Small print shops, clubs and people who sell from home put names and pictures on shirts, bags and thin boards. They need a bench heat press that bonds a transfer evenly with heat and pressure. The user sets temperature and time, closes the press by hand and has both hands free during the 15 to 60 seconds of pressing. Hands must not work under a hot plate while the garment is laid out. Benches are shallow and often have a shelf above. The press moves between home, shop and market, and stands indoors without being bolted down.

We plan 20,000 a year. The selling price of about 250 euros leaves a works cost of about 90.

We are a maker of workshop and household equipment with tool room, machining, presswork, tube bending, welding, plastics moulding, coating and assembly. Regular suppliers cover foundry work, forging, extrusions, springs, rubber, glass, textiles, electronics, motors and fasteners.

| Need | Target or limit |
|---|---|
| Largest transfer | 340 x 340 mm |
| Pressure over the whole face | adjustable, up to at least 15 kPa |
| Pull on the handle | at most 200 N |
| Face temperature | up to 200 °C |
| Warm-up, 20 to 180 °C | at most 10 min |
| Supply | 230 V, at most 1,200 W; cord with IEC 60320 C13 connector |
| Electrical safety | IEC 60335-1, earthed |
| Thickness of work | 0 to 50 mm |
| Gap for loading, set for full pressure | at least 25 mm |
| Table open overhead while loading | at least 75% |
| Bench space in use | 750 wide, 700 deep, 700 high |
| Mass | at most 25 kg |
| Life at full pressure | 20,000 closings |
| Stability | stands unbolted, open or closing |

# The design

**What the press has to deliver**

A 340 mm transfer needs a margin, because the plate's edges run cooler. I make the face 380 x 380 mm, which leaves 20 mm all round. At 15 kPa that face needs 0.144 m² x 15 kPa = 2.2 kN. I design for 2.5 kN, or 17 kPa. The force must stay on for a minute without a hand on the lever, and it must reach the whole face on uneven cloth.

**Getting the hot plate away from the hands**

A hinged lid is cheapest. Opened to 70 degrees, it still covers about a quarter of the table. If it is hinged 240 mm behind the centre, 50 mm work tilts it by 12 degrees. A table that slides out adds its own 380 mm to a press about 510 deep, against 700 allowed.

So the head swings aside on a column 238 mm behind its centre. That leaves 17 mm between the head's cover and the sleeve. Swung by 90 degrees to the right, the head overlaps only a 145 x 145 mm corner, so 85% of the table is open. The sweep takes about 665 x 665 mm of bench.

Past about 95 degrees the head would need more than 700 mm of depth, and the press's balance there isn't worked out. So half a tube hangs 98 mm below the sleeve, as a tail. At 90 degrees either way, and at every height, its edge meets a 10 mm pin driven through the column's sides, where pressing hardly bends it.

**A C-shaped frame**

The single column carries 2,500 N x 238 mm = 595 Nm. It is S355 tube, ground to 44.4 mm outside with a 35 mm bore, and bends at about 113 MPa. The arm is a sleeve, a beam and a flange, welded and then bored to 44.5 mm. The beam is laser cut from 12 mm S355. Its weakest section is 29 mm deep, 142 mm from the plunger: 2,500 x 142 / (12 x 29² / 6) = 211 MPa, against a yield of 355.

The base is one A380 die casting with 3.5 mm walls, ribbed underneath. At 20,000 a year its tool pays, and one piece gives the lobes for the feet, the spine and all bolt bosses. The same casting in iron would add about 3 kg, most of the mass margin. The front feet stand 120 mm ahead of the table's middle, so that closing shouldn't lift the rear even with a 300 N pull. A rib runs back from each.

The table is a 3 mm pressed steel pan on two square tubes and a bent riser. Loose pads of 10 mm foam and 8 mm silicone sponge lie on it.

**A lever that locks itself**

A plain lever would need the user's pull for the whole pressing time. Compressed air or a motor doesn't fit a 90 euro cost. I use a toggle: a 21 mm crank on the lever, two 45 mm links and a 15 mm plunger. The links stop on the clamp body 3 degrees past centre, so the pressing reaction holds the lever shut.

The stroke is about 42 mm. At 2.5 kN the springs take 5.3 mm, and I estimate 5.5 mm for frame, pads and play. That leaves about 31 mm for loading.

The clamp body is ductile iron, sand cast, with machined fork and barrel. The bowed links are stamped from C45 and hardened. With the lever up, two disc springs on the pivot brake it, so no gas spring is needed. The grip runs 188 mm from the pivot, which keeps its sweep under the shelf.

**Pressure that follows the cloth**

On a rigid head, a seam would take the load. Six springs on a 106 mm circle let the head tilt and sink. With 3 mm wire, 14 mm mean diameter and 4.5 coils, each gives 65.6 N/mm, or 394 N/mm in all. They are preloaded by 1 mm and go solid after another 9.5 mm, so at 2.5 kN the head still floats. A domed plate on the plunger spreads the force to them. A lock nut on the plunger's M10 stem carries the head's weight. It is all metal, because a nylon ring bears only 120 °C.

**Height and pressure on one knob**

A M12 screw in the column's nut raises and lowers the arm. The travel is 18 mm down and 71.5 mm up from the setting for thin work. Lowering the arm squeezes the springs further, by an estimated 0.4 kN a turn. A needle thrust bearing carries the arm, so that swinging doesn't drag the screw round. A second knob clamps the sleeve to the column.

**A light plate that heats quickly**

A solid plate 14 mm thick, enough to bury an 8 mm heater, weighs 5.4 kg. It needs 780 kJ to reach 180 °C, which is nearly 11 minutes at the full 1,200 W. I cast A356 round the tubular heater instead, 4.5 mm thick with ridges and ribs. Plate and heater, about 2.9 kg, need about 0.4 MJ: 6 to 7 minutes at 1,050 W, before losses. The face is milled and PTFE coated.

At 200 °C the plate grows about 1 mm from its middle to each corner support. It is therefore held only by two standoffs at the middle; its other supports can slide. Ceramic fibre and 18 mm stainless standoffs separate it from the folded steel cover.

**Mains and control**

The heater draws 1,050 / 230 = 4.6 A, behind a 6.3 A fuse and a two-pole switch. A 280 °C thermal fuse opens if control fails. Earth runs to platen, cover and arm. The control box is flame-retardant ABS and rides on the arm, so the cable to the head isn't twisted by the swing.

**Made and bought**

Sheet parts are blanked and bent or drawn, so their bends have inside radii of at least one thickness. Knobs, handles, shroud and box are injection moulded, cored from their hidden sides. I buy the heater, thermal fuse, sensor, bearing, disc springs, connectors, triac, displays and all standard fasteners.

**Order of assembly**

1. Feet, riser, rails and table go on the base.
2. Arm, height screw and stop washer go on the column. The swing pin is driven in and the column bolted down. The lock knob follows.
3. The platen is wired and closed with its cover.
4. Plunger, lever, pivot pin and links go into the clamp body; domed plate, springs and posts join it to the head.
5. Clamp and head are bolted to the arm. The control box is fitted and wired, and the pads are laid on.

**Check against the brief**

- Transfer 340 mm: met, face 380.
- Pressure: 17 kPa calculated; to be tested.
- Handle pull: about 150 N estimated at 2.5 kN; to be tested.
- 200 °C and warm-up: to be tested.
- Supply: met, 1,050 W, with a C14 inlet for the cord.
- IEC 60335-1: to be tested.
- Work to 50 mm: the travel is met. Full pressure there is to be tested, as only 78 mm of sleeve remains on the column.
- Loading gap: about 31 mm calculated; to be tested with the real pads. Pads that give more than about 7.5 mm would bring it under 25.
- Table open: met, 85% at 90 degrees to the right, and about 80% to the left, where the control box also hangs over the table. One rear corner stays under the head. That a garment can be laid out without a hand in there isn't shown and is to be tried; if it can't, the corner needs a guard.
- Bench space: met, 665 x 665 mm, and 623 high with the lever overhead at the top setting.
- Mass: 21.8 kg estimated; to be weighed.
- Life: the weld at the beam's root is estimated at 29,000 closings and the rear spring at 47,000; to be tested.
- Stability: closing tips the press with at most an estimated 18 Nm, and a 300 N pull with 36, against 38 from its weight. With the front feet 63 mm further back the weight would give only 24. Swinging beyond 90 degrees is not worked out, so the pin in the column ends the swing there. To be tested, also with a hand leaning on the open head. The balance at 90 degrees has no sum yet: it must be worked out, with and without that hand, and the feet set further out if the press tips.
- Cost: not costed. The hand toggle, one-piece base, welded arm and disc-spring brake serve it.

Weak spots, all still open:

- Only the hand limits the force; 300 N on the grip gives an estimated 4.1 kN.
- At 3.1 kN the base's boss corners reach an estimated 155 MPa, against a yield of 160. At 4.1 kN that is 205, so the base fails at that pull: they must be thickened, and how much is to be worked out. The model that follows doesn't have this yet. The same force brings the beam to 211 x 4.1 / 2.5 = 346 MPa, against 355; to be tested.
- A heavy weight laid on the table would yield the base's front cross rib. With feet 47 mm ahead of that rib it would take about 2.1 kN. They stand 110 mm ahead, so the figure must be worked out again and may be lower.
- At the top setting the sleeve's tail bears an estimated 250 N pushed against the middle of the open head. A hard swing against the pin is to be tested.
- The pivot brake can't be adjusted. Whether it still holds the lever up after 20,000 closings is to be tested; if not, the riveted pivot pin must give way to one that can be tightened.

The boss corners, the front cross rib and the balance at 90 degrees hold up the release.

design.py (build123d, millimetres) builds the pieces and their assembly, and ends with product, the parts list, where each made piece names the folder of its shop programs. Its other words: bodies: what moves as one, the first standing still; joins: how the copies of a body hold; joints: a tree, each at 0 in the pose drawn; after: joints that move first; holds_by: the pair that keeps a setting, or hand, or load; stops: copies that meet at the end of a range; loops: pins that close a linkage; couples: gears, screws, belts and cables; followers: pushed along until they touch; springs: their two ends; cables: drawn only; order: each copy with the way it comes from, and how far; show: about six seconds of the product at work; comes_out: pulls right out; carries: the load of its use; yearly: how many are made in a year; spec: the ratings, loads, sizes and flows of such a product; turn: leaves its place by turning. Part 1 of 3:

FILE: design.py
"""Swing-away heat press, 380 x 380, 230 V 1050 W: a toggle clamp presses a sprung, heated head on to a padded table."""
from functools import cache
from math import asin, cos, degrees, radians, sin, tan

from build123d import *


FACE = 380
TAP_DRILL = {4: 3.3, 5: 4.2, 6: 5, 8: 6.8}

# Base and feet
BASE_Z, DECK_Z, SPINE_Z, BASE_WALL, BASE_EDGE = 7, 24, 52, 3.5, 7
BASE_HALF = [(70, -42, 20), (100, -150, 28), (162, -150, 28), (174, -20, 35), (88, 62, 70), (88, 229, 10), (160, 316, 27)]  # x, y, corner radius
SPINE_W, SPINE_Y, RIB_Z, RIB_T = 124, (-30, 294), 13, 3  # hollow spine and ribs
FEET = [(s * x, y) for x, y in ((130, -120), (101, 283)) for s in (-1, 1)]  # the front pair and its lobes reach so far forward that closing the lever doesn't lift the rear
FOOT_D, FOOT_BOLT_Z, FOOT_SHOULDER, FOOT_LIP, FOOT_HOLLOW = 58, 9, 25, 1.2, 3  # suction cups, hollow underneath
FOOT_RING = 16.5  # rings under the base, and its rim, back the feet out to their shoulders
BOLT_BOSS, BOLT_CORE, BOLT_THREAD = 17, 10.5, 18  # the bosses run down the ribs' whole depth and tie them together; cored from below
SERVICE_D = 24  # under the column, for the stop screw's socket once the swing pin is driven out

# Column
COLUMN_Y, COLUMN_D, COLUMN_TUBE, COLUMN_BORE, COLUMN_Z = 238, 44.4, 45, 35, (55, 310)  # ground from tube
PLINTH_W, PLINTH_T, BOLT_X = 92, 10, 33  # column flange
PLINTH_BOLTS = [(a * BOLT_X, b * BOLT_X) for a in (-1, 1) for b in (-1, 1)]
NUT_D, NUT_H, NUT_RECESS, NUT_Z = 34.6, 24, (28, 8), COLUMN_Z[1] - 2  # sunk for its seam

# Table
TABLE_W, TABLE_Z, TABLE_H, TABLE_T, TABLE_CORNER, TABLE_BEND = 378, 102, 12, 3, 12, 6
FOAM_T, SILICONE_T = 10, 8  # firm closed-cell grades, 60 kPa or more for 25%: together they give 1.3 at 2500 N
RAIL_X, RAIL_W, RAIL_WALL, RAIL_L = 100, 20, 2, 336
RAIL_Z = TABLE_Z - TABLE_T - RAIL_W
RISER_T, RISER_Y, RISER_FLOOR, RISER_ANGLE, RISER_HALF = 5, (-75, 115), 54, 50, 116
RISER_BOLTS = [(s * BOLT_X, y) for s in (-1, 1) for y in (-10, 90)]
STUD_Y = (-55, 95)
STUDS = [(s * RAIL_X, y) for s in (-1, 1) for y in STUD_Y]
BASE_BOLTS = RISER_BOLTS + [(x, COLUMN_Y + y) for x, y in PLINTH_BOLTS]

# Swing arm
SLEEVE_D, SLEEVE_BORE, SLEEVE_Z, SLEEVE_THREAD, CAP_PITCH = 55, 44.5, (184, 328), 11, 1.5  # bored after welding
TAIL_L, TAIL_BORE, TAIL_PLAY = 98, 45, 0.2  # half a tube under the sleeve, bored before welding; its edges end the swing at 90 degrees on a pin
SWING_PIN, SWING_PIN_X, SWING_PIN_Z = (10, 50), -21.5, 160  # through the column's sides, just under the sleeve's lowest place
BEAM_T, BEAM_ROOT, BEAM_ARCH, BEAM_TIP = 12, (272, 312), (112, 305), (292, 340)
FLANGE_Y, FLANGE_Z, FLANGE_W, FLANGE_H, FLANGE_T, CLAMP_PITCH = 37, 310, 66, 62, 8, 40
CLAMP_BOLTS = [(a * CLAMP_PITCH / 2, b * CLAMP_PITCH / 2) for a in (-1, 1) for b in (-1, 1)]
SHROUD_Z, SHROUD_WALL, SHROUD_RIB, SHROUD_PLAY = 330, 2.5, (1.5, 13), 0.4  # three ribs steady it on the sleeve: thickness, depth of their tops
SHROUD_HALF = [(23.5, -53), (34.5, -16), (34.5, 20), (17, 37.5)]
SHROUD_LEVELS = [(0, 0), (-27, 1.5), (-31, 3.3), (-60, 4)]  # height, swell
SHROUD_RIM = [(-60, -32), (-30, -45), (0, -56), (36, -58)]  # y, z
CAP_D, CAP_LUG_D, CAP_H, CAP_FLOOR, CAP_SKIRT, CAP_RECESS, CAP_LUGS = 62, 70, 9, 5, 10, 56, 8
CAP_RELIEF, CAP_HOLE, CAP_PART = (55.4, 3), 13, SHROUD_Z + 0.5 - SLEEVE_Z[1]  # the cap screws down on to the sleeve's end

# Height screw and knobs
SCREW_D, SCREW_PITCH, SCREW_L, SCREW_THREAD, SCREW_HEAD = 12, 1.75, 123, 107, (20, 35.5)
WASHER_T, CLIP_T, GROOVE_D, END_PLAY = 2.5, 1.2, 10, 0.6
THRUST_D, THRUST_BORE, THRUST_H, THRUST_RACE = 26, 12.1, 4, 1  # the arm swings on a needle bearing AXK 1226, so that it doesn't turn the screw
SCREW_Z = SLEEVE_Z[1] + CAP_FLOOR + WASHER_T
GROOVE_TOP = WASHER_T + CAP_FLOOR + THRUST_H + END_PLAY
TIP_Z, TIP_TAP, STOP_WASHER = SCREW_Z - SCREW_L, 14, (18, 1.6)  # a washer screwed on to the tip ends the lift
LIFT = (COLUMN_Z[1] - SLEEVE_Z[1], NUT_Z - NUT_H - TIP_Z)
KNOB_D, KNOB_H, KNOB_HUB, KNOB_FLUTES, KNOB_WALL = 68, 18, (26, 13), 7, 3
KNOB_Z = SCREW_Z + SCREW_HEAD[1] + KNOB_WALL - KNOB_H
LOCK_Z, LOCK_L, STAR_D, STAR_H, STAR_LOBES, STAR_HUB, STAR_BOLT = 203, 35, 40, 13, 6, (17, 12), 4
LOCK_Y, LOCK_PITCH, LOCK_NUT = COLUMN_Y + COLUMN_D / 2 + LOCK_L, 1.25, (16, 10)  # a round nut welded on the sleeve

# Toggle clamp
CRANK, LINK, LEAN, PAST_CENTRE, EYE = 21, 45, 4, 3, 7.5
PLUNGER_D, PLUNGER_PLAY, PLUNGER_Z, PLUNGER_PIN, TANG_L = 15, 0.08, 244, 85, 10
STEM_D, STEM_PITCH, STEM_L, STEM_RELIEF, STEM_CHAMFER = 10, 1.5, 18, (7.7, 3), 1.2  # the plunger's threaded end, on which a lock nut carries the head
PLUNGER_NUT = (16, 10)  # all metal, for the heat: flats, height
LINK_PIN = (CRANK * sin(radians(LEAN)), CRANK * cos(radians(LEAN)))
LINK_TILT = degrees(asin(LINK_PIN[0] / LINK))
PIVOT_Z = PLUNGER_Z + PLUNGER_PIN + LINK * cos(radians(LINK_TILT)) - LINK_PIN[1]
THROW = LEAN + 180 + PAST_CENTRE
STROKE = LINK_PIN[1] + CRANK * cos(radians(PAST_CENTRE))
STOP_Y = EYE + CRANK * sin(radians(PAST_CENTRE))
LEVER_T, LEVER_W, LEVER_L, LEVER_ANGLE, HEEL = 6, 14, 106, 33.5, 15
LEVER_THROAT = 6  # the radius inside its knee, behind the link
HUB_T, HUB_Y = 5.6, 9  # the lever's end in the fork is ground on both sides, to 0.02 on the thickness
LINK_T, LINK_BOW, LINK_FLAT, LINK_ANGLE, LINK_BEND, LINK_GAP = 3, 6, 6.7, 46, 1.5, 6.5
RIVET_D, RIVET_SHOULDER, RIVET_HEAD, RIVET_DIMPLE = 5, 7, (8, 1.5), (4.5, 1)
PIVOT_D, PIVOT_HEAD, PIVOT_PLAY, PIVOT_RIM, PIVOT_HOLLOW = 7, 8.5, 0.04, (7.5, 0.8), (3.5, 1.5)  # a shoulder rivet with a hollow tail
BRAKE_D, BRAKE_T, BRAKE_FREE = 14, 0.9, 1.1  # a disc spring DIN 2093 A 14 presses its rim on each side of the lever with 720 N, so that it stays up
BRAKE_L = HUB_T + 2 * BRAKE_T  # between the pivot pin's head and shoulder, ground to 0.02
BODY_W, BODY_H, BODY_T, WEB_T, FORK_W, FORK_EYE, FORK_TOP = 58, 56, 6, 14, 15, 6.5, 8
FORK_ROOT, FORK_EDGE = 6, 1.5  # behind the links, the cheeks run into the web's face on a radius, and their edges are rounded to let the links pass
FORK_SLOT = HUB_T + 2 * BRAKE_FREE + 0.3  # lever and springs go in loose
SLOT_X = (FORK_SLOT - BRAKE_L) / 2  # off centre, so that the lever is central once they are drawn up
BARREL_D, BARREL_Z = 23, (250, 278)

# Loop handle: x across, y along the lever from the link pin
GRIP_Y, LOOP_X, LOOP_T, BAR_D = 174, (46, 56), 17, 15
GRIP_L, GRIP_D, GRIP_GROOVES, GRIP_PITCH, GRIP_OFF = 76, (18.5, 22), 29, 2.4, 0.8
LOOP_HALF = [(7.5, 54, 2.6), (13, 113, 16), (LOOP_X[1], 135, 14), (LOOP_X[1], GRIP_Y + 2, 2.6), (LOOP_X[0], GRIP_Y + 2, 2.6), (LOOP_X[0], 142, 6), (11, 126, 2.6), (7, 120, 4)]
LOOP_POCKETS = [[(4.8, 74), (6.8, 74), (9.5, 105), (5.2, 105)], [(1.5, 109), (10, 109), (15, 117.3), (30, 125), (30, 131), (13, 123.5), (9, 117), (1.5, 117)],
                [(33, 126.5), (47, 133.7), (45.5, 138.5), (33, 132.5)], [(50, 137), (53, 141.5), (53, 157), (49, 157), (49, 144)], [(49, 160), (53.5, 160), (53.5, 179), (48.5, 179)]]

# Spring mount
COVER_Z, DISC_D, DISC_T, PLATE_D, PLATE_T, PLATE_HOLE, PLATE_NOTCH = 192, 180, 3, 137, 5, 22, (9, 5)
DISC_SCREWS = [(a * 55, b * 55) for a in (-1, 1) for b in (-1, 1)]
KEY_X, KEY_SLIDE, KEY_SEAT, PLATE_SLOT_X = 30, 12, 9.4, 58
KEY_SCREWS = [(s * KEY_X, 0) for s in (-1, 1)]
POST_R, POST_D, POST_L, POST_HEAD, POST_THREAD, POST_RUN_OUT, POST_SINK = 53, 8, 35, (15, 3), 5, 0.8, 7
POST_RECESS, POST_CONE = (6.8, 1.3, 3.5), (4.4, 1.2)  # cross recess ISO 4757 H3, with straight wings
POSTS = [(POST_R * cos(radians(a)), POST_R * sin(radians(a))) for a in range(30, 390, 60)]
SPRING_Z = COVER_Z + DISC_T + PLATE_T
DOME_T, DOME_R, DOME_FLAT, DOME_LOBE, DOME_WAIST, DOME_HOLE = 3, 42, 11, 12, 49, 12
DOME_Z = SPRING_Z + POST_L - DOME_T
DOME_H = PLUNGER_Z - DOME_Z - DOME_T
DOME_BORE = STEM_D + 0.5
SPRING_D, SPRING_WIRE, SPRING_COILS, SPRING_FREE, SPRING_L = 17, 3, 4.5, 33, POST_L - DOME_T  # 400 N/mm in all, and 4.2 kN when solid; stout enough to float under the whole pressing force

# Heated head
COVER_W, COVER_H, COVER_T, CORNER_GAP, BUSH_Y, BUSH_D = 386, 38, 1, 0.2, 160, 16
CABLE_D, BUSH_SLANT, BUSH_UNDER = 7, 45, 4  # the bush leads the cable through the cover at a slant
SKIRTS, SKIRT_H = (COVER_W, COVER_W - 2 * COVER_T - 2 * CORNER_GAP), COVER_H - 3 * COVER_T  # two skirts lap the other two at the corners
HANDLE_X, HANDLE_L, HANDLE_W, HANDLE_H, HANDLE_SPAN, HANDLE_CLEAR, HANDLE_PITCH, HANDLE_FLOOR = 149, 140, 28, 44, 102, 30, 120, 4
HANDLE_SCREWS = [(a * HANDLE_X, b * HANDLE_PITCH / 2) for a in (-1, 1) for b in (-1, 1)]
PLATEN_Z, PLATEN_T, RIDGE_H, RIDGE_W, RIM_H, PLATEN_RIBS = 153, 4.5, 14, 14, 14, (-110, -55, 0, 55, 110)
STANDOFF_L, STANDOFF_STUD, STANDOFF_TAP, BOSS_D = 18, 8, 10, 10  # stainless standoffs hold the cover off the heat
CORNER_RESTS = [(a * 182, b * 182) for a in (-1, 1) for b in (-1, 1)]  # the cover's corners lie on these standoffs
HANGERS = [(s * 15, 0) for s in (-1, 1)]  # the platen is fast only here; as it grows it slides under the disc's spacers and the cover
HEAD_STANDOFFS = HANGERS + CORNER_RESTS
CLINCH_NUTS, CLINCH_HOLE = KEY_SCREWS + HANDLE_SCREWS, 6.4  # under the cover
BOSS_H = COVER_Z - COVER_T - STANDOFF_L - PLATEN_Z  # the platen lies on these bosses while its face is milled; the heater's ends stand higher, and hang in holes of the fixture
HEATER_D, HEATER_Z, HEATER_X, HEATER_PITCH, HEATER_RUNS, HEATER_BEND, HEATER_TOP = 8, 7, 135, 60, 6, 12, 23
HEATER_Y = HEATER_PITCH * (HEATER_RUNS - 1) / 2
HEATER_ENDS = [(HEATER_X * (-1) ** (k + 1), k * HEATER_PITCH - HEATER_Y) for k in range(HEATER_RUNS)]
TERMINALS = [(HEATER_X + HEATER_BEND, s * HEATER_Y) for s in (-1, 1)]
CRADLES, CRADLE_D = [(x, y) for x in (-120, -40, 40, 120) for _, y in HEATER_ENDS], 6  # left by the pins that the heater lies on in the die
CUTOUT_AT, EARTH_AT, SENSOR_AT, COVER_EARTH_AT = (55, 120), (-55, 120), (-25, 60), (15, 70)
INSULATION_T = 10

# Control box: x across, y up the sloping panel from its knee, z out of the panel
BOX_AT, BOX_W, BOX_DEPTH, APRON, SLOPE, SLOPE_L, PANEL_T, BOX_WALL = (102.5, 145, 262), 105, 122, 28, 48, 125, 3, 2.5
DISPLAY, DISPLAYS = (30, 13, 7), [(-3, 81), (-3, 64)]
LAMPS, KEYS, KEY_D = [(23, y) for y in (63, 72, 81)], [(x, 48) for x in (-18, -6, 6, 18)], 8
KEY_PROUD, KEY_HOLE = 1.2, 9.4
FOIL, FOIL_Y = (86, 88, 0.25), 65
GATE_PAD = (6, 2, 1.8)  # under the apron's lower edge, where the panel's runner is cut off
BOARD, BOARD_Y, BOARD_TOP = (94, 92, 1.6), 62, -9
BOARD_HOLES = [(s * 42, BOARD_Y + y) for s in (-1, 1) for y in (-41, 41)]
PILLARS, PILLAR_Z = [(s * 37, y) for s in (-1, 1) for y in (9, 116)], -14
MAINS_AT, LOAD_AT, GATE_AT, PROBE_AT, TERMINAL_PITCH = (-12, 23), (5, 23), (25.5, 23), (24, 101), 7.5  # terminal blocks
SUPPLY_AT, SUPPLY = (-34, 46), (20.2, 34, 15)
SOCKET_AT, SOCKET_D, SOCKET_FLATS = (-24, -14), 16, 14.6  # on the apron: x, height over the knee
INLET_AT, ROCKER_AT, FUSE_AT, FUSE_D, FUSE_FLATS = (16, 22), (-18, 22), (25, -10), 15, 13.8  # on the rear wall
FRAME_EARTH_AT, TRIAC_AT, BRACKET_WINDOW = (-27, -15), (-12, -16), ((-18, -8.5), (30, 27))  # earth terminal and triac lie on the bare bracket
TRIAC_LEGS = (5.5, 0, -5.5)  # A1, A2, gate: left to right on its face with the legs down; here they point up
BOX_SCREWS, SIDE_SCREW = [(-41, 1), (4, 1), (4, -18)], (78, -10)  # three in the rear wall, one in the side
REAR_WINDOWS = [(INLET_AT, (27.4, 19.8)), (ROCKER_AT, (19.8, 12.9)), BRACKET_WINDOW, *(((x, 62), (2, 18)) for x in range(-24, 25, 6))]  # IEC 60320 C14 inlet, switch and vents
BRACKET_T, BRACKET_Y, BRACKET_H, BRACKET_TAB, BRACKET_LEG, SEAT_T = 4, 209, 36, 21, 86, 3.8

UPRIGHT = Rot(-SLOPE, 0, 0)
SIDE = Plane(UPRIGHT * Plane.YZ.location)
FRONT = Plane(UPRIGHT * Plane.XZ.location)
REAR = FRONT.offset(-BOX_DEPTH)
LEFT = SIDE.offset(-BOX_W / 2)
APRON_EDGE = FRONT.from_local_coords((0, -APRON))
BOX_TOP = (SLOPE_L * cos(radians(SLOPE)), SLOPE_L * sin(radians(SLOPE)))
UP = (Align.CENTER, Align.CENTER, Align.MIN)
DOWN = (Align.CENTER, Align.CENTER, Align.MAX)


def both_sides(half):
    """A symmetric outline from its right half."""
    return [*half, *((-p[0], *p[1:]) for p in reversed(half))]


def rounded(corners):
    """A face from corners (x, y, radius)."""
    with BuildSketch(mode=Mode.PRIVATE) as face:
        with BuildLine():
            FilletPolyline([c[:2] for c in corners], radius=[c[2] for c in corners], close=True)
        make_face()
    flat = face.face()
    return flat if flat.normal_at().Z > 0 else -flat


def folded(line, t, radius=1):
    """The section of a sheet folded along a middle line; the inside radius is in thicknesses."""
    with BuildSketch(mode=Mode.PRIVATE) as section:
        with BuildLine():
            FilletPolyline(line, radius=(radius + 0.5) * t)
        trace(line_width=t)
    return section.face()


def lobed(count, start, tip, valley):
    """A star whose tips and valleys are each (distance of the corner, radius)."""
    return rounded([(r * cos(radians(a)), r * sin(radians(a)), radius) for k in range(2 * count) for a, (r, radius) in [(start + k * 180 / count, (tip, valley)[k % 2])]])


def double_d(d, flats):
    """A circle with two flats, which keeps a panel part from turning."""
    with BuildSketch(mode=Mode.PRIVATE) as hole:
        Circle(d / 2)
        Rectangle(flats, d + 1, mode=Mode.INTERSECT)
    return hole.face()


def cross(span, w):
    return [(x * c - y * s, x * s + y * c) for c, s in ((1, 0), (0, 1), (-1, 0), (0, -1)) for x, y in ((span / 2, -w / 2), (span / 2, w / 2), (w / 2, w / 2))]


# ---- Frame

@cache
def base_body(wall=0):
    """The base's outside or, with a wall, the room under it."""
    with BuildPart() as body:
        with BuildSketch(Plane.XY.offset(BASE_Z)):
            add(rounded(both_sides(BASE_HALF)))
            if wall:
                offset(amount=-wall)
        extrude(amount=DECK_Z - BASE_Z - wall, taper=2)
        fillet(body.edges().group_by(Axis.Z)[-1], BASE_EDGE - wall)
        with BuildSketch(Plane.XY.offset(DECK_Z - wall)):
            with Locations((0, sum(SPINE_Y) / 2)):
                RectangleRounded(SPINE_W - 2 * wall, SPINE_Y[1] - SPINE_Y[0] - 2 * wall, 16 - wall)
        extrude(amount=SPINE_Z - DECK_Z, taper=6)
        fillet(body.edges().group_by(Axis.Z)[-1], BASE_EDGE - wall)
    return body.part


@cache
def base_casting():
    with BuildPart() as room:  # ribs and bosses
        add(base_body(BASE_WALL))
        for at, size in [*(((x, 130), (RIB_T, 420)) for x in (-BOLT_X, BOLT_X)), *(((x, -60), (RIB_T, 180)) for x, _ in FEET[:2]), *(((0, y), (420, RIB_T)) for y in {y for _, y in BASE_BOLTS})]:
            with BuildSketch(Plane.XY.offset(RIB_Z)):
                with Locations(at):
                    Rectangle(*size)
            extrude(amount=SPINE_Z - RIB_Z, taper=-1, mode=Mode.SUBTRACT)
        with Locations([(x, y, RIB_Z) for x, y in FEET]):
            Cone(7, 7.5, DECK_Z - RIB_Z, align=UP, mode=Mode.SUBTRACT)
        with BuildSketch(Plane.XY.offset(BASE_Z)):
            with Locations(FEET):
                Circle(FOOT_RING)
                Circle(FOOT_RING - BASE_WALL, mode=Mode.SUBTRACT)
        extrude(amount=DECK_Z - BASE_Z, taper=-1, mode=Mode.SUBTRACT)
        with Locations([(x, y, RIB_Z) for x, y in BASE_BOLTS]):
            Cone(BOLT_BOSS / 2, BOLT_BOSS / 2 + 0.7, SPINE_Z - RIB_Z, align=UP, mode=Mode.SUBTRACT)
            Cone(BOLT_CORE / 2, BOLT_CORE / 2 - 0.7, SPINE_Z - BOLT_THREAD - RIB_Z, align=UP)
        with Locations((0, COLUMN_Y, SPINE_Z)):
            Cone(SERVICE_D / 2 + 0.3, SERVICE_D / 2, BASE_WALL, align=DOWN)
    return base_body() - room.part


def make_base():
    with BuildPart() as base:
        add(base_casting())
        with Locations([(x, y, DECK_Z) for x, y in FEET]):
            Hole(6 / 2, DECK_Z)
        with Locations([(x, y, SPINE_Z) for x, y in BASE_BOLTS]):
            Hole(8 / 2, 20)
    return base.part


def foot_body():
    with BuildPart() as foot:
        with BuildSketch(Plane.XZ):
            add(rounded([(0, FOOT_HOLLOW, 0), (FOOT_SHOULDER - 3, 0, 0), (FOOT_D / 2, 0, 0), (FOOT_D / 2, FOOT_LIP, 0.4), (FOOT_SHOULDER + 0.5, 2 * FOOT_LIP, 1.5), (FOOT_SHOULDER, BASE_Z, 0.5),
                         (10, BASE_Z, 2), (9, RIB_Z, 0), (0, RIB_Z, 0)]))
        revolve()
    return foot.part


def foot_bolt():
    return Pos(0, 0, FOOT_BOLT_Z) * Rot(180, 0, 0) * make_bolt(6, 20)


def make_foot():
    """A suction foot, moulded round the head of its stud; screwed in until it is squeezed against the base."""
    return foot_body() - foot_bolt()


def make_column():
    with BuildPart() as column:
        with BuildSketch():
            Circle(COLUMN_D / 2)
            Circle(COLUMN_BORE / 2, mode=Mode.SUBTRACT)
        extrude(amount=COLUMN_Z[1] - COLUMN_Z[0])
        with Locations(Plane.YZ * Pos(0, SWING_PIN_Z - COLUMN_Z[0])):
            Hole(SWING_PIN[0] / 2)
    return column.part


def make_column_flange():
    with BuildPart() as flange:
        with BuildSketch():
            RectangleRounded(PLINTH_W, PLINTH_W, 12)
            Circle(COLUMN_D / 2 + 0.2, mode=Mode.SUBTRACT)
            with Locations(PLINTH_BOLTS):
                Circle(9 / 2, mode=Mode.SUBTRACT)
        extrude(amount=PLINTH_T)
    return flange.part


def make_column_nut():
    with BuildPart() as nut:
        Cylinder(NUT_D / 2, NUT_H, align=DOWN)
        CounterBoreHole(SCREW_D / 2, NUT_RECESS[0] / 2, NUT_RECESS[1])
    return nut.part

def riser_line():
    top = RAIL_Z - SPINE_Z - RISER_T / 2
    return both_sides([(RISER_FLOOR, RISER_T / 2), (RISER_FLOOR + (top - RISER_T / 2) / tan(radians(RISER_ANGLE)), top), (RISER_HALF, top)][::-1])[::-1]


def make_riser():
    with BuildPart() as riser:
        with BuildSketch(Plane.XZ.offset(-RISER_Y[1])):
            add(folded(riser_line(), RISER_T))
        extrude(amount=RISER_Y[1] - RISER_Y[0], dir=(0, -1, 0))
        with Locations(RISER_BOLTS):
            Hole(9 / 2)
        with Locations(STUDS):
            Hole(8 / 2)
    return riser.part


def make_rail():
    with BuildPart() as rail:
        with BuildSketch(Plane.XZ):
            RectangleRounded(RAIL_W, RAIL_W, 1.5 * RAIL_WALL)
            RectangleRounded(RAIL_W - 2 * RAIL_WALL, RAIL_W - 2 * RAIL_WALL, 0.5 * RAIL_WALL, mode=Mode.SUBTRACT)
        extrude(amount=RAIL_L / 2, both=True)
        with Locations([(0, y) for y in STUD_Y]):
            Hole(7 / 2)
    return rail.part


def table_body(wall=0):
    with BuildPart() as pan:
        with BuildSketch(Plane.XY.offset(-TABLE_H)):
            RectangleRounded(TABLE_W - 2 * wall, TABLE_W - 2 * wall, TABLE_CORNER - wall)
        extrude(amount=TABLE_H - wall)
        fillet(pan.edges().group_by(Axis.Z)[-1], TABLE_BEND + TABLE_T - wall)
    return pan.part

def make_table():
    with BuildPart() as table:
        add(table_body())
        add(table_body(TABLE_T), mode=Mode.SUBTRACT)
        with Locations(STUDS):
            Hole(6 / 2)
    return table.part


def make_pad(t):
    with BuildPart() as pad:
        with BuildSketch():
            RectangleRounded(FACE, FACE, 1)
        extrude(amount=t)
    return pad.part


def make_foam_pad():
    return make_pad(FOAM_T)


def make_silicone_pad():
    return make_pad(SILICONE_T)


# ---- Swing arm

def make_sleeve():
    with BuildPart() as sleeve:
        Cylinder(SLEEVE_D / 2, SLEEVE_Z[1] - SLEEVE_Z[0], align=UP)
        Hole(SLEEVE_BORE / 2)
        chamfer(sleeve.edges().filter_by(GeomType.CIRCLE), 1)
        with BuildSketch(Plane.XY.offset(2)):  # the tail
            Circle(SLEEVE_D / 2)
            Circle(TAIL_BORE / 2, mode=Mode.SUBTRACT)
            with Locations((-SWING_PIN[0] / 2 - TAIL_PLAY, 0)):
                Rectangle(2 * SLEEVE_D, 2 * SLEEVE_D, align=(Align.MIN, Align.CENTER), mode=Mode.SUBTRACT)
        extrude(amount=-TAIL_L - 2)
        with Locations(Plane.XZ.offset(-SLEEVE_D / 2) * Pos(0, LOCK_Z - SLEEVE_Z[0])):
            Cylinder(9 / 2, SLEEVE_D / 2, mode=Mode.SUBTRACT)
    return sleeve.part


def make_beam():
    root, tip, seat = COLUMN_Y - SLEEVE_D / 2, FLANGE_Y + FLANGE_T, SHROUD_Z - SHROUD_WALL
    with BuildPart() as beam:
        with BuildSketch():
            with BuildLine():
                Polyline((root, BEAM_ROOT[0]), (root, BEAM_ROOT[1]), (root - 7, BEAM_ROOT[1]), (root - 14, seat), (root - 28, seat), (tip, BEAM_TIP[1]), (tip, BEAM_TIP[0]))
                ThreePointArc((tip, BEAM_TIP[0]), BEAM_ARCH, (root, BEAM_ROOT[0]))
            make_face()
        extrude(amount=BEAM_T, dir=(0, 0, 1))
    return beam.part


def make_arm_flange():
    with BuildPart() as flange:
        with BuildSketch():
            RectangleRounded(FLANGE_W, FLANGE_H, 4)
            with Locations(CLAMP_BOLTS):
                Circle(8 / 2, mode=Mode.SUBTRACT)
        extrude(amount=FLANGE_T)
    return flange.part


def bracket_line():
    front, rear, side = BRACKET_Y + BRACKET_T / 2, BOX_AT[1] + BOX_DEPTH + BRACKET_T / 2, BOX_AT[0] - (BOX_W + SLEEVE_D + BRACKET_T) / 2
    return [(BRACKET_Y + BRACKET_TAB, side), (front, side), (front, BRACKET_T / 2), (rear, BRACKET_T / 2), (rear, BRACKET_LEG)]


def bracket_holes():
    """The tapped holes, as planes on the faces that the box lies against."""
    rear = [Plane((BOX_AT[1] + BOX_DEPTH, APRON + z, BOX_AT[0] + x - SLEEVE_D / 2), z_dir=(-1, 0, 0)) for x, z in [*BOX_SCREWS, FRAME_EARTH_AT, TRIAC_AT]]
    return [*rear, Plane((BOX_AT[1] + SIDE_SCREW[0], APRON + SIDE_SCREW[1], BOX_AT[0] - (BOX_W + SLEEVE_D) / 2))]


def make_box_bracket():
    with BuildPart() as bracket:
        with BuildSketch(Plane.XZ):
            add(folded(bracket_line(), BRACKET_T))
        extrude(amount=BRACKET_H, dir=(0, 1, 0))
        with Locations(bracket_holes()):
            Hole(4 / 2, BRACKET_T)
    return bracket.part


@cache
def shroud_body(wall=0):
    with BuildPart() as body:
        for z, swell in SHROUD_LEVELS:
            with BuildSketch(Plane.XY.offset(min(z, -wall))):
                add(rounded([(x, y, 10) for x, y in both_sides(SHROUD_HALF)]))
                if swell - wall:
                    offset(amount=swell - wall)
        loft(ruled=True)
    return body.part


@cache
def shroud_underside():
    """What lies under the sweeping rim."""
    with BuildPart() as under:
        with BuildSketch(Plane.YZ):
            with BuildLine():
                Spline(SHROUD_RIM, tangents=[(1, 0), (1, 0)])
                Polyline(SHROUD_RIM[0], (-99, SHROUD_RIM[0][1]), (-99, -99), (99, -99), (99, SHROUD_RIM[-1][1]), SHROUD_RIM[-1])
            make_face()
        extrude(amount=99, both=True)
    return under.part


def shroud_mouth():
    """The room for the cap."""
    return Cone(CAP_D / 2 + SHROUD_PLAY - 0.2, CAP_D / 2 + SHROUD_PLAY, SHROUD_RIB[1], align=DOWN, mode=Mode.PRIVATE)


def make_shroud():
    with BuildPart() as shroud:
        add(shroud_body())
        add(shroud_body(SHROUD_WALL), mode=Mode.SUBTRACT)
        for turn in (0, 90, 180):
            with BuildSketch(Plane.XY.offset(-60).rotated((0, 0, turn))):
                with Locations((SLEEVE_D / 2 + SHROUD_PLAY + 0.3, 0)):
                    Rectangle(20, SHROUD_RIB[0] - 0.5, align=(Align.MIN, Align.CENTER))
            add(extrude(amount=60, taper=-0.5, mode=Mode.PRIVATE) & shroud_body(1))
        add(shroud_underside(), mode=Mode.SUBTRACT)
        add(shroud_mouth(), mode=Mode.SUBTRACT)
        with BuildSketch(Plane.XZ.offset(40)):
            Polygon(*both_sides([(BEAM_T / 2 + 3, -60), (BEAM_T / 2 + 0.2, -SHROUD_WALL)]), align=None)
        extrude(amount=30, mode=Mode.SUBTRACT)
    return shroud.part


@cache
def cap_body():
    with BuildPart() as cap:
        with BuildSketch(Plane.XZ):
            add(rounded([(0, -CAP_SKIRT, 0), (CAP_D / 2 - 0.3, -CAP_SKIRT, 0), (CAP_D / 2, CAP_PART, 0), (CAP_D / 2 - 0.3, CAP_H, 1), (CAP_RECESS / 2, CAP_H, 0.8),
                         (CAP_RECESS / 2 - 0.5, CAP_FLOOR, 1), (0, CAP_FLOOR, 0)]))
        revolve()
        with BuildSketch(Plane.XY.offset(CAP_PART)):
            with PolarLocations(CAP_LUG_D / 2 - 3, CAP_LUGS):
                RectangleRounded(6, 11, 1.5)
        extrude(amount=CAP_H - CAP_PART - 1.5, taper=3)
    return cap.part


def make_sleeve_cap():
    with BuildPart() as cap:
        add(cap_body())
        Cylinder(SLEEVE_D / 2, CAP_SKIRT, align=DOWN, mode=Mode.SUBTRACT)
        Cylinder(CAP_RELIEF[0] / 2, CAP_RELIEF[1], align=DOWN, mode=Mode.SUBTRACT)
        Hole(CAP_HOLE / 2)
    return cap.part


def make_height_screw():
    with BuildPart() as screw:
        Cylinder(SCREW_HEAD[0] / 2, SCREW_HEAD[1], align=UP)
        Cylinder(SCREW_D / 2, SCREW_L, align=DOWN)
        with BuildSketch(Plane.XY.offset(-GROOVE_TOP)):  # for the E-clip DIN 6799 10
            Circle(SCREW_D)
            Circle(GROOVE_D / 2, mode=Mode.SUBTRACT)
        extrude(amount=-CLIP_T - 0.05, mode=Mode.SUBTRACT)
        with Locations((0, 0, -SCREW_L)):
            Hole(6 / 2, TIP_TAP)
            Hole(TAP_DRILL[6] / 2, TIP_TAP + 3)
    return screw.part


@cache
def knob_body():
    with BuildPart() as knob:
        with BuildSketch(Plane.XZ):
            add(rounded([(0, 0, 0), (KNOB_D / 2, 0, 0), (KNOB_D / 2 - 0.5, KNOB_H, 6), (0, KNOB_H, 0)]))
        revolve()
        with PolarLocations(KNOB_D / 2 + 5, KNOB_FLUTES, 16):
            Cone(8, 8.5, KNOB_H, align=UP, mode=Mode.SUBTRACT)
        with Locations((0, 0, KNOB_H)):
            Torus(25, 0.6, mode=Mode.SUBTRACT)
    return knob.part


def knob_screw():
    return Pos(0, 0, SCREW_Z - KNOB_Z) * make_height_screw()


def make_height_knob():
    with BuildPart() as knob:
        add(knob_body())
        with BuildSketch(Plane.XZ):  # cored from below
            add(rounded([(KNOB_HUB[0] / 2, 0, 0), (KNOB_D / 2 - 5.5, 0, 0), (KNOB_D / 2 - 6, KNOB_H - KNOB_WALL, 3), (KNOB_HUB[0] / 2 + 0.3, KNOB_H - KNOB_WALL, 1.5)]))
        revolve(mode=Mode.SUBTRACT)
        Cone(KNOB_HUB[0] / 2 - 0.3, KNOB_HUB[0] / 2, KNOB_HUB[1], align=DOWN)
        add(knob_screw(), mode=Mode.SUBTRACT)
    return knob.part


@cache
def star_body(wall=0):
    with BuildPart() as star:
        for z, inset in ((0, wall), (STAR_H - wall, wall + 0.5)):
            with BuildSketch(Plane.XY.offset(z)):
                add(lobed(STAR_LOBES, 0, (STAR_D / 2 + 4.5 - 2 * inset, 4.5 - inset), (STAR_D / 2 - 6.5 - 1.15 * inset, 7 + inset)))
        loft(ruled=True)
        fillet(star.edges().group_by(Axis.Z)[-1], 3.5 - wall)
    return star.part


def star_bolt():
    return Pos(0, 0, STAR_BOLT) * make_bolt(8, LOCK_L)


def make_lock_knob():
    with BuildPart() as knob:
        add(star_body())
        add(star_body(2.5), mode=Mode.SUBTRACT)
        with Locations((0, 0, -STAR_HUB[1])):
            Cone(STAR_HUB[0] / 2 - 1, STAR_HUB[0] / 2 + 1.5, STAR_HUB[1] + STAR_H - 1, align=UP)
        add(star_bolt(), mode=Mode.SUBTRACT)
    return knob.part


# ---- Toggle clamp

@cache
def clamp_casting():
    """Parted at x = 0, with stock on the back of the flange, the front of the web and the roots of the fork."""
    front, top, bottom, floor = FLANGE_Y - BODY_T, FLANGE_Z + BODY_H / 2, FLANGE_Z - BODY_H / 2, PIVOT_Z - EYE
    with BuildPart() as body:
        with BuildSketch(Plane.YZ):
            add(rounded([(-FORK_EYE, PIVOT_Z - 4, 6), (STOP_Y - 1.5, floor - FORK_ROOT - 2, 3), (front + 5, top - 3, 0),
                         (HEEL + 2, PIVOT_Z + FORK_TOP, 6), (-FORK_EYE, PIVOT_Z + FORK_TOP, FORK_TOP)]))
        extrude(amount=FORK_W / 2, both=True, taper=1.5)
        fillet(body.edges().group_by(Axis.X)[0] + body.edges().group_by(Axis.X)[-1], FORK_EDGE)
        with BuildSketch(Plane.YZ):
            Polygon((front - 1, bottom), (FLANGE_Y + 2, bottom), (FLANGE_Y + 2, top), (front - 1, top), align=None)
        extrude(amount=BODY_W / 2, both=True, taper=1.2)
        with BuildSketch(Plane.YZ):
            Polygon((STOP_Y - 1.5, BARREL_Z[0] + 2), (BARREL_D / 2 + 1, BARREL_Z[0] + 2), (front + 2, bottom + 2), (front + 2, top - 1), (HEEL + 8, floor + 3), (STOP_Y - 1.5, floor + 3), align=None)
        extrude(amount=WEB_T / 2, both=True, taper=1.5)
        with BuildSketch(Plane.XZ):
            Polygon((0, BARREL_Z[0] - 0.4), (BARREL_D / 2 - 0.8, BARREL_Z[0]), (BARREL_D / 2, BARREL_Z[0] + 3), (BARREL_D / 2, BARREL_Z[1] - 3),
                    (BARREL_D / 2 - 0.8, BARREL_Z[1] - 0.4), (0, BARREL_Z[1]), align=None)
        revolve()
    return body.part


WEB_FACE = (BARREL_Z[1] + 0.5, PIVOT_Z - EYE + 0.3)  # milled: the plunger passes it and the links stop on it


def make_clamp_body():
    with BuildPart() as body:
        add(clamp_casting())
        split(bisect_by=Plane.XZ.offset(-FLANGE_Y))
        with BuildSketch(Plane.YZ):
            add(rounded([(-2 * EYE, WEB_FACE[0], 0), (STOP_Y, WEB_FACE[0], 0), (STOP_Y, WEB_FACE[1], FORK_ROOT), (-2 * EYE, WEB_FACE[1], 0)]))
        extrude(amount=WEB_T, both=True, mode=Mode.SUBTRACT)
        with Locations((SLOT_X, STOP_Y, PIVOT_Z - EYE)):  # the closed lever lies between the cheeks' roots
            Box(FORK_SLOT, 2 * EYE, 2 * FORK_ROOT, align=(Align.CENTER, Align.MAX, Align.CENTER), mode=Mode.SUBTRACT)
        with Locations((SLOT_X, 0, PIVOT_Z - EYE)):  # the slot's floor stops the lever's heel
            Box(FORK_SLOT, 2 * FLANGE_Y, 3 * EYE, align=UP, mode=Mode.SUBTRACT)
        with Locations(Plane.YZ * Pos(0, PIVOT_Z)):
            Hole((RIVET_D + 0.1) / 2)
            Cylinder(PIVOT_HEAD / 2, FORK_W, align=UP, mode=Mode.SUBTRACT)
        with Locations((0, 0, BARREL_Z[0])):
            Hole(PLUNGER_D / 2, BARREL_Z[1] - BARREL_Z[0] + 3)
        with Locations(Plane.XZ.offset(BODY_T - FLANGE_Y) * Pos(0, FLANGE_Z)):
            with Locations(CLAMP_BOLTS):
                Hole(9 / 2, BODY_T + 1)
                Cylinder(18 / 2, 2, align=UP, mode=Mode.SUBTRACT)
    return body.part


def lever_outline():
    with BuildSketch(mode=Mode.PRIVATE) as outline:
        SlotCenterPoint((LINK_PIN[0] / 2, LINK_PIN[1] / 2), LINK_PIN, 2 * EYE)
        Polygon((0, -EYE), (HEEL, -EYE), (HEEL, 0), (EYE, LINK_PIN[1]), LINK_PIN, align=None)  # the heel
        with Locations(Location(LINK_PIN, LEVER_ANGLE)):
            Rectangle(LEVER_L, LEVER_W, align=(Align.MIN, Align.CENTER))
            with Locations([(LEVER_L - 16, s * (LEVER_W / 2 + 2)) for s in (-1, 1)]):  # notches that key the handle
                Circle(4.5, mode=Mode.SUBTRACT)
        fillet(outline.vertices().sort_by_distance((EYE, LINK_PIN[1], 0))[0], LEVER_THROAT)
    return outline.sketch


@cache
def make_lever():
    with BuildPart() as lever:
        add(lever_outline().faces())
        extrude(amount=LEVER_T / 2, both=True)
        with Locations([(0, HUB_Y, s * (HUB_T + LEVER_T) / 2) for s in (-1, 1)]):
            Box(3 * HEEL, 3 * EYE, LEVER_T, align=(Align.CENTER, Align.MAX, Align.CENTER), mode=Mode.SUBTRACT)
        Hole((PIVOT_D + 0.1) / 2)
        with Locations(LINK_PIN):
            Hole((RIVET_SHOULDER + 0.1) / 2)
    return lever.part


def link_line():
    rise = LINK_FLAT + LINK_BOW / tan(radians(LINK_ANGLE))
    return both_sides([(LINK / 2 + EYE, LINK_T / 2), (LINK / 2 - LINK_FLAT, LINK_T / 2), (LINK / 2 - rise, LINK_T / 2 + LINK_BOW)])[::-1]


def make_link():
    """Bowed to pass the body's fork, and hardened and tempered so that the bow bears the pressing force."""
    with BuildPart() as link:
        with BuildSketch(Plane.XZ):
            add(folded(link_line(), LINK_T, LINK_BEND))
        extrude(amount=EYE + 1, both=True)
        with BuildSketch():
            SlotCenterToCenter(LINK, 2 * EYE)
            with GridLocations(LINK, 0, 2, 1):
                Circle((RIVET_D + 0.1) / 2, mode=Mode.SUBTRACT)
        extrude(amount=LINK_BOW + LINK_T + 1, both=True, mode=Mode.INTERSECT)
    return link.part


def make_link_rivet():
    """The shoulder keeps the links apart; both ends are upset."""
    with BuildPart() as rivet:
        Cylinder(RIVET_HEAD[0] / 2, LINK_GAP + 2 * LINK_T + 2 * RIVET_HEAD[1])
        fillet(rivet.edges().filter_by(GeomType.CIRCLE), 0.8)
        Box(20, 20, LINK_GAP + 2 * LINK_T, mode=Mode.SUBTRACT)
        Cylinder(RIVET_D / 2, LINK_GAP + 2 * LINK_T)
        Cylinder(RIVET_SHOULDER / 2, LINK_GAP)
        with Locations(Rot(0, 0, 0), Rot(180, 0, 0)):
            with Locations((0, 0, LINK_GAP / 2 + LINK_T + RIVET_HEAD[1])):
                Cone(RIVET_DIMPLE[0] / 2 - RIVET_DIMPLE[1], RIVET_DIMPLE[0] / 2, RIVET_DIMPLE[1], align=DOWN, mode=Mode.SUBTRACT)
    return rivet.part


def make_pivot_pin():
    """Its head slides through one cheek and squeezes the disc springs until its shoulder seats on the other, over which the hollow tail is rolled."""
    end = FORK_W / 2 + PIVOT_RIM[1]
    with BuildPart() as rivet:
        with Locations((0, 0, -end)):
            Cylinder(PIVOT_RIM[0] / 2, PIVOT_RIM[1], align=UP)
            fillet(rivet.edges().sort_by(Axis.Z)[0], 0.6)
            Cylinder(RIVET_D / 2, end, align=UP)
            Cylinder(PIVOT_HOLLOW[0] / 2, PIVOT_HOLLOW[1], align=UP, mode=Mode.SUBTRACT)
        Cylinder(PIVOT_D / 2, BRAKE_L)
        with Locations((0, 0, end)):
            Cylinder((PIVOT_HEAD - PIVOT_PLAY) / 2, end - BRAKE_L / 2, align=DOWN)
        chamfer(rivet.edges().sort_by(Axis.Z)[-1], 0.4)
    return rivet.part


def make_plunger():
    with BuildPart() as plunger:
        Cylinder((PLUNGER_D - PLUNGER_PLAY) / 2, PLUNGER_PIN + EYE, align=UP)
        chamfer(plunger.edges().filter_by(GeomType.CIRCLE), 0.5)
        with Locations([(s * (LEVER_T / 2 + 5), 0, PLUNGER_PIN - TANG_L) for s in (-1, 1)]):
            Box(10, 20, 20, align=UP, mode=Mode.SUBTRACT)
        with Locations(Plane.YZ * Pos(0, PLUNGER_PIN)):
            Hole((RIVET_SHOULDER + 0.1) / 2)
        Cylinder(STEM_RELIEF[0] / 2, STEM_RELIEF[1], align=DOWN)
        with Locations((0, 0, -STEM_L)):
            Cylinder(STEM_D / 2, STEM_L - STEM_RELIEF[1], align=UP)
        chamfer(plunger.edges().sort_by(Axis.Z)[0], STEM_CHAMFER)
    return plunger.part


LOOP_ON_LEVER = Location(LINK_PIN, LEVER_ANGLE) * Plane((0, 0, 0), x_dir=(0, 0, 1), z_dir=(0, 1, 0)).location


@cache
def loop_body():
    with BuildPart() as loop:
        with BuildSketch():
            add(rounded(both_sides(LOOP_HALF)))
        extrude(amount=LOOP_T / 2, both=True, taper=2)
        fillet(loop.edges().group_by(Axis.Z)[0] + loop.edges().group_by(Axis.Z)[-1], 2)
        with BuildSketch():  # the bar under the grip, with a round boss at each end
            with Locations((0, GRIP_Y)):
                add(rounded(both_sides([(LOOP_X[1] + 0.7, 0, 0), (LOOP_X[1] + 0.3, LOOP_T / 2 + 0.3, 2.5), (LOOP_X[0] - 0.3, LOOP_T / 2 + 0.3, 0.8), (LOOP_X[0] - 0.5, BAR_D / 2, 0)])))
        revolve(axis=Axis((0, GRIP_Y, 0), (1, 0, 0)))
    return loop.part


@cache
def make_loop_handle():
    with BuildPart() as loop:
        add(loop_body())
        with BuildSketch(Plane.XY.offset(LOOP_T / 2 - 3)):  # cored from below
            for pocket in LOOP_POCKETS:
                for s in (-1, 1):
                    add(rounded([(s * x, y, 0.8) for x, y in pocket[::s]]))
        extrude(amount=-LOOP_T, taper=-0.7, mode=Mode.SUBTRACT)
        with BuildSketch(Plane.XY.offset(-LOOP_T / 2 - 0.5)):  # slots that key the grip
            with Locations((0, GRIP_Y)):
                with GridLocations(24.5, 5.6, 3, 2):
                    RectangleRounded(22, 3.4, 1)
                with GridLocations(GRIP_L + 9, 5.6, 2, 2):
                    RectangleRounded(7, 3.4, 1)
        extrude(amount=LOOP_T / 2 + 3.7, taper=0.7, mode=Mode.SUBTRACT)
        add(LOOP_ON_LEVER.inverse() * make_lever(), mode=Mode.SUBTRACT)
    return loop.part

@cache
def grip_body():
    """A barrel, smooth under the palm and finely ribbed under the fingers."""
    with BuildPart() as grip:
        with BuildSketch():
            with BuildLine():
                swell = ThreePointArc((-GRIP_L / 2, GRIP_D[0] / 2), (0, GRIP_D[1] / 2), (GRIP_L / 2, GRIP_D[0] / 2))
                Polyline(swell @ 0, (-GRIP_L / 2, 0), (GRIP_L / 2, 0), swell @ 1)
            make_face()
        revolve(axis=Axis.X)
        with BuildSketch():  # grooves about an axis off the middle, so that they run out at the sides
            with Locations([swell @ (0.5 + (k - GRIP_GROOVES // 2) * GRIP_PITCH / GRIP_L) + (0, 2 * GRIP_OFF) for k in range(GRIP_GROOVES)]):
                Circle(GRIP_PITCH / 4)
        revolve(axis=Axis((0, GRIP_OFF, 0), (1, 0, 0)), mode=Mode.SUBTRACT)
    return Pos(0, GRIP_Y) * grip.part


def make_grip():
    return grip_body() - make_loop_handle()


# ---- Spring mount

def dome_body(lift):
    """What lies under the domed plate's lower face, or with lift = DOME_T under its upper face."""
    with BuildPart() as dome:
        with BuildSketch(Plane.XZ):
            add(rounded([(0, -20, 0), (90, -20, 0), (90, lift, 0), (DOME_R + lift * 0.17, lift, 8 - lift), (DOME_R - 17 + lift * 0.27, DOME_H - 3.2 + lift * 0.96, 30 + lift),
                         (DOME_FLAT + lift * 0.11, DOME_H + lift, 20 + lift), (0, DOME_H + lift, 0)]))
        revolve()
    return dome.part


def dome_outline():
    return lobed(len(POSTS), 30, (POST_R + DOME_LOBE + 9, DOME_LOBE), (DOME_WAIST - 4, 18))


def make_domed_plate():
    with BuildPart() as plate:
        add(dome_body(DOME_T))
        add(dome_body(0), mode=Mode.SUBTRACT)
        with BuildSketch():
            add(dome_outline())
            Circle(DOME_BORE / 2, mode=Mode.SUBTRACT)
            with Locations(POSTS):
                Circle((POST_D + 0.6) / 2, mode=Mode.SUBTRACT)
            with Locations(KEY_SCREWS):  # for the screwdriver
                Circle(DOME_HOLE / 2, mode=Mode.SUBTRACT)
        extrude(amount=20, both=True, mode=Mode.INTERSECT)
    return plate.part

def make_spring_post():
    with BuildPart() as post:
        with BuildSketch(Plane.XZ):
            add(rounded([(0, -PLATE_T, 0), (POST_THREAD / 2, -PLATE_T, 0), (POST_THREAD / 2, 0, 0), (POST_D / 2, 0, 0), (POST_D / 2, POST_L, 0), (POST_HEAD[0] / 2, POST_L, 0.4),
                         (POST_HEAD[0] / 2, POST_L + POST_HEAD[1], 1.2), (0, POST_L + POST_HEAD[1], 0)]))
        revolve()
        with BuildSketch(Plane.XY.offset(POST_L + POST_HEAD[1])):
            Polygon(*cross(*POST_RECESS[:2]), align=None)
        extrude(amount=-POST_RECESS[2], mode=Mode.SUBTRACT)
        with Locations((0, 0, POST_L + POST_HEAD[1])):
            Cone(POST_CONE[1] / 2, POST_CONE[0] / 2, POST_RECESS[2], align=DOWN, mode=Mode.SUBTRACT)
    return post.part


def make_spring():
    with BuildPart() as spring:
        Cylinder(SPRING_D / 2, SPRING_L, align=UP)
        Hole(SPRING_D / 2 - SPRING_WIRE)
    return spring.part


def spring_plate_blank():
    with BuildSketch(mode=Mode.PRIVATE) as blank:
        Circle(PLATE_D / 2)
        with PolarLocations(PLATE_D / 2 + PLATE_NOTCH[1], len(POSTS), 30):
            Circle(PLATE_NOTCH[0], mode=Mode.SUBTRACT)
        fillet(blank.vertices(), 3)
        Circle(PLATE_HOLE / 2, mode=Mode.SUBTRACT)
        with Locations(KEY_SCREWS):  # keyholes: the head slides off for the other heaters
            with Locations((0, -KEY_SLIDE / 2)):
                SlotCenterToCenter(KEY_SLIDE, 5.5, 90, mode=Mode.SUBTRACT)
            with Locations((0, -KEY_SLIDE)):
                Circle(10.5 / 2, mode=Mode.SUBTRACT)
        with PolarLocations(PLATE_SLOT_X, 2):
            SlotOverall(13, 5.5, 90, mode=Mode.SUBTRACT)
    return blank.sketch


def make_spring_plate():
    with BuildPart() as plate:
        add(spring_plate_blank().faces())
        extrude(amount=PLATE_T)
        with Locations([(x, y, PLATE_T) for x, y in POSTS]):  # the countersink takes the thread's run-out
            CounterSinkHole(POST_THREAD / 2, POST_SINK / 2, counter_sink_angle=90)
        with Locations([(x, y, PLATE_T) for x, y in KEY_SCREWS]):  # the screws' heads leave these seats only when backed off by 2 mm
            CounterSinkHole(5.5 / 2, KEY_SEAT / 2, counter_sink_angle=90)
    return plate.part


def make_disc():
    with BuildPart() as disc:
        Cylinder(DISC_D / 2, DISC_T, align=UP)
        with Locations([(x, y, DISC_T) for x, y in DISC_SCREWS + HANGERS]):
            CounterSinkHole(4.5 / 2, 9 / 2, counter_sink_angle=90)
        with Locations(KEY_SCREWS):
            Hole(5.5 / 2)
    return disc.part


# ---- Heated head

def cover_line():
    return both_sides([(COVER_W / 2 - COVER_T / 2, COVER_T - COVER_H), (COVER_W / 2 - COVER_T / 2, COVER_T / 2)])[::-1]


COVER_HOLES = [*((at, 4.5) for at in DISC_SCREWS + HANGERS), *((at, CLINCH_HOLE) for at in CLINCH_NUTS), (COVER_EARTH_AT, 4), ((0, BUSH_Y), BUSH_D)]


def make_cover():
    with BuildPart() as cover:
        for plane, skirt in zip((Plane.XZ, Plane.YZ), SKIRTS):
            with BuildSketch(plane):
                add(folded(cover_line(), COVER_T))
            extrude(amount=COVER_W / 2 - 2 * COVER_T, both=True)
            with BuildSketch(plane):
                with Locations([(s * (COVER_W - COVER_T) / 2, COVER_T - COVER_H + SKIRT_H / 2) for s in (-1, 1)]):
                    Rectangle(COVER_T, SKIRT_H)
            extrude(amount=skirt / 2, both=True)
        for at, d in COVER_HOLES:
            with Locations(at):
                Hole(d / 2)
    return cover.part


@cache
def handle_body():
    """The carrying handle without its arch: what the cavity forms."""
    end = HANDLE_L / 2
    with BuildPart() as handle:
        with BuildSketch(Plane.YZ):
            add(rounded(both_sides([(end, 0, 0), (end - 3, HANDLE_H - 14, 22), (end - 30, HANDLE_H, 30)])))
        extrude(amount=HANDLE_W, both=True)
        with BuildSketch(Plane.XZ):
            Polygon(*both_sides([(HANDLE_W / 2, 0), (HANDLE_W / 2 - 2.5, HANDLE_H + 1)]), align=None)
        extrude(amount=HANDLE_L, both=True, mode=Mode.INTERSECT)
        fillet([e for e in handle.edges() if abs(e.center().X) > 5 and e.center().Z > 1], 2.5)
        with BuildSketch(Plane.XY.offset(HANDLE_FLOOR)):
            with GridLocations(0, HANDLE_PITCH, 1, 2):
                RectangleRounded(HANDLE_W - 11, 12.5, 2)
        extrude(amount=HANDLE_H, taper=-1, mode=Mode.SUBTRACT)
        with BuildSketch(Plane.XY.offset(14)):
            with GridLocations(0, HANDLE_PITCH + 16, 1, 2):
                Rectangle(HANDLE_W - 11 + 0.35, 20)
        extrude(amount=HANDLE_H, taper=-1, mode=Mode.SUBTRACT)
    return handle.part


def handle_arch():
    with BuildPart() as arch:
        with BuildSketch(Plane.YZ):
            add(rounded(both_sides([(HANDLE_SPAN / 2, 0, 0), (HANDLE_SPAN / 2 - 1, HANDLE_CLEAR, 14)])))
            with Locations((0, HANDLE_CLEAR - 12.5)):
                with GridLocations(17, 0, 4, 1):  # finger hollows
                    Circle(15)
        extrude(amount=HANDLE_W, both=True)
    return arch.part


def make_carrying_handle():
    with BuildPart() as handle:
        add(handle_body())
        add(handle_arch(), mode=Mode.SUBTRACT)
        with BuildSketch(Plane.XY.offset(15)):
            with GridLocations(6.9, 0, 3, 1):
                RectangleRounded(4.8, HANDLE_SPAN - 2, 2)
        grooves = extrude(amount=HANDLE_H - 15, taper=1, mode=Mode.PRIVATE)  # cored from below
        add(grooves & Pos(0, 0, -4) * handle_body(), mode=Mode.SUBTRACT)
        with GridLocations(0, HANDLE_PITCH, 1, 2):
            Hole(5.5 / 2)
    return handle.part


@cache
def make_heater():
    """A sheathed tubular element with a terminal pin at each end."""
    with BuildPart() as heater:
        with BuildLine() as path:
            for x, y in HEATER_ENDS:
                Line((-x, y, HEATER_Z), (x, y, HEATER_Z))
                if y < HEATER_Y:
                    TangentArc((x, y, HEATER_Z), (x, y + HEATER_PITCH, HEATER_Z), tangent=(x, 0, 0))
            for x, y in TERMINALS:
                TangentArc((HEATER_X, y, HEATER_Z), (x, y, HEATER_Z + HEATER_BEND), tangent=(1, 0, 0))
                Line((x, y, HEATER_Z + HEATER_BEND), (x, y, HEATER_TOP))
        with BuildSketch(Plane((*TERMINALS[0], HEATER_TOP))):
            Circle(HEATER_D / 2)
        sweep(path=path.wire())
        with Locations([(x, y, HEATER_TOP) for x, y in TERMINALS]):
            Cylinder(1.5, 6, align=UP)
    return heater.part


@cache
def platen_body():
    with BuildPart() as platen:
        with BuildSketch():
            RectangleRounded(FACE, FACE, 8)
        extrude(amount=RIM_H, taper=2)
        with BuildSketch(Plane.XY.offset(RIM_H)):
            RectangleRounded(FACE - 8, FACE - 8, 5)
        extrude(amount=PLATEN_T - RIM_H, taper=5, mode=Mode.SUBTRACT)
        for x in PLATEN_RIBS:
            with BuildSketch(Plane.XZ):
                Polygon((x - 2.6, 1), (x + 2.6, 1), (x + 1.6, RIM_H - 0.5), (x - 1.6, RIM_H - 0.5), align=None)
            extrude(amount=FACE / 2 - 2, both=True)
        for x, y in HEATER_ENDS:  # the ridge that the heater lies in
            ridge = Plane.YZ.offset(x) * Pos(y, 0) * rounded(both_sides([(RIDGE_W / 2 + 0.8, 1, 0), (RIDGE_W / 2 - 0.4, RIDGE_H, 5)]))
            extrude(ridge, 2 * HEATER_X, (-x, 0, 0))
            if y < HEATER_Y:
                revolve(ridge, Axis((x, y + HEATER_PITCH / 2, 0), (0, 0, x)), 180)
        with BuildSketch(Plane.XY.offset(1)):
            with Locations([(x - 5, y) for x, y in TERMINALS]):
                SlotOverall(27, RIDGE_W + 3)
        extrude(amount=BOSS_H - 1, taper=4)
        with Locations(DISC_SCREWS + HEAD_STANDOFFS):
            Cone(BOSS_D / 2 + 0.6, BOSS_D / 2, BOSS_H, align=UP)
        with Locations(CUTOUT_AT, EARTH_AT, SENSOR_AT):
            Cone(BOSS_D / 2 + 0.6, BOSS_D / 2, RIDGE_H + 1, align=UP)
        with Locations([(x, y, HEATER_Z) for x, y in CRADLES]):
            Cone(CRADLE_D / 2 - 0.2, CRADLE_D / 2 + 0.2, RIDGE_H - HEATER_Z + 1, align=UP, mode=Mode.SUBTRACT)
    return platen.part
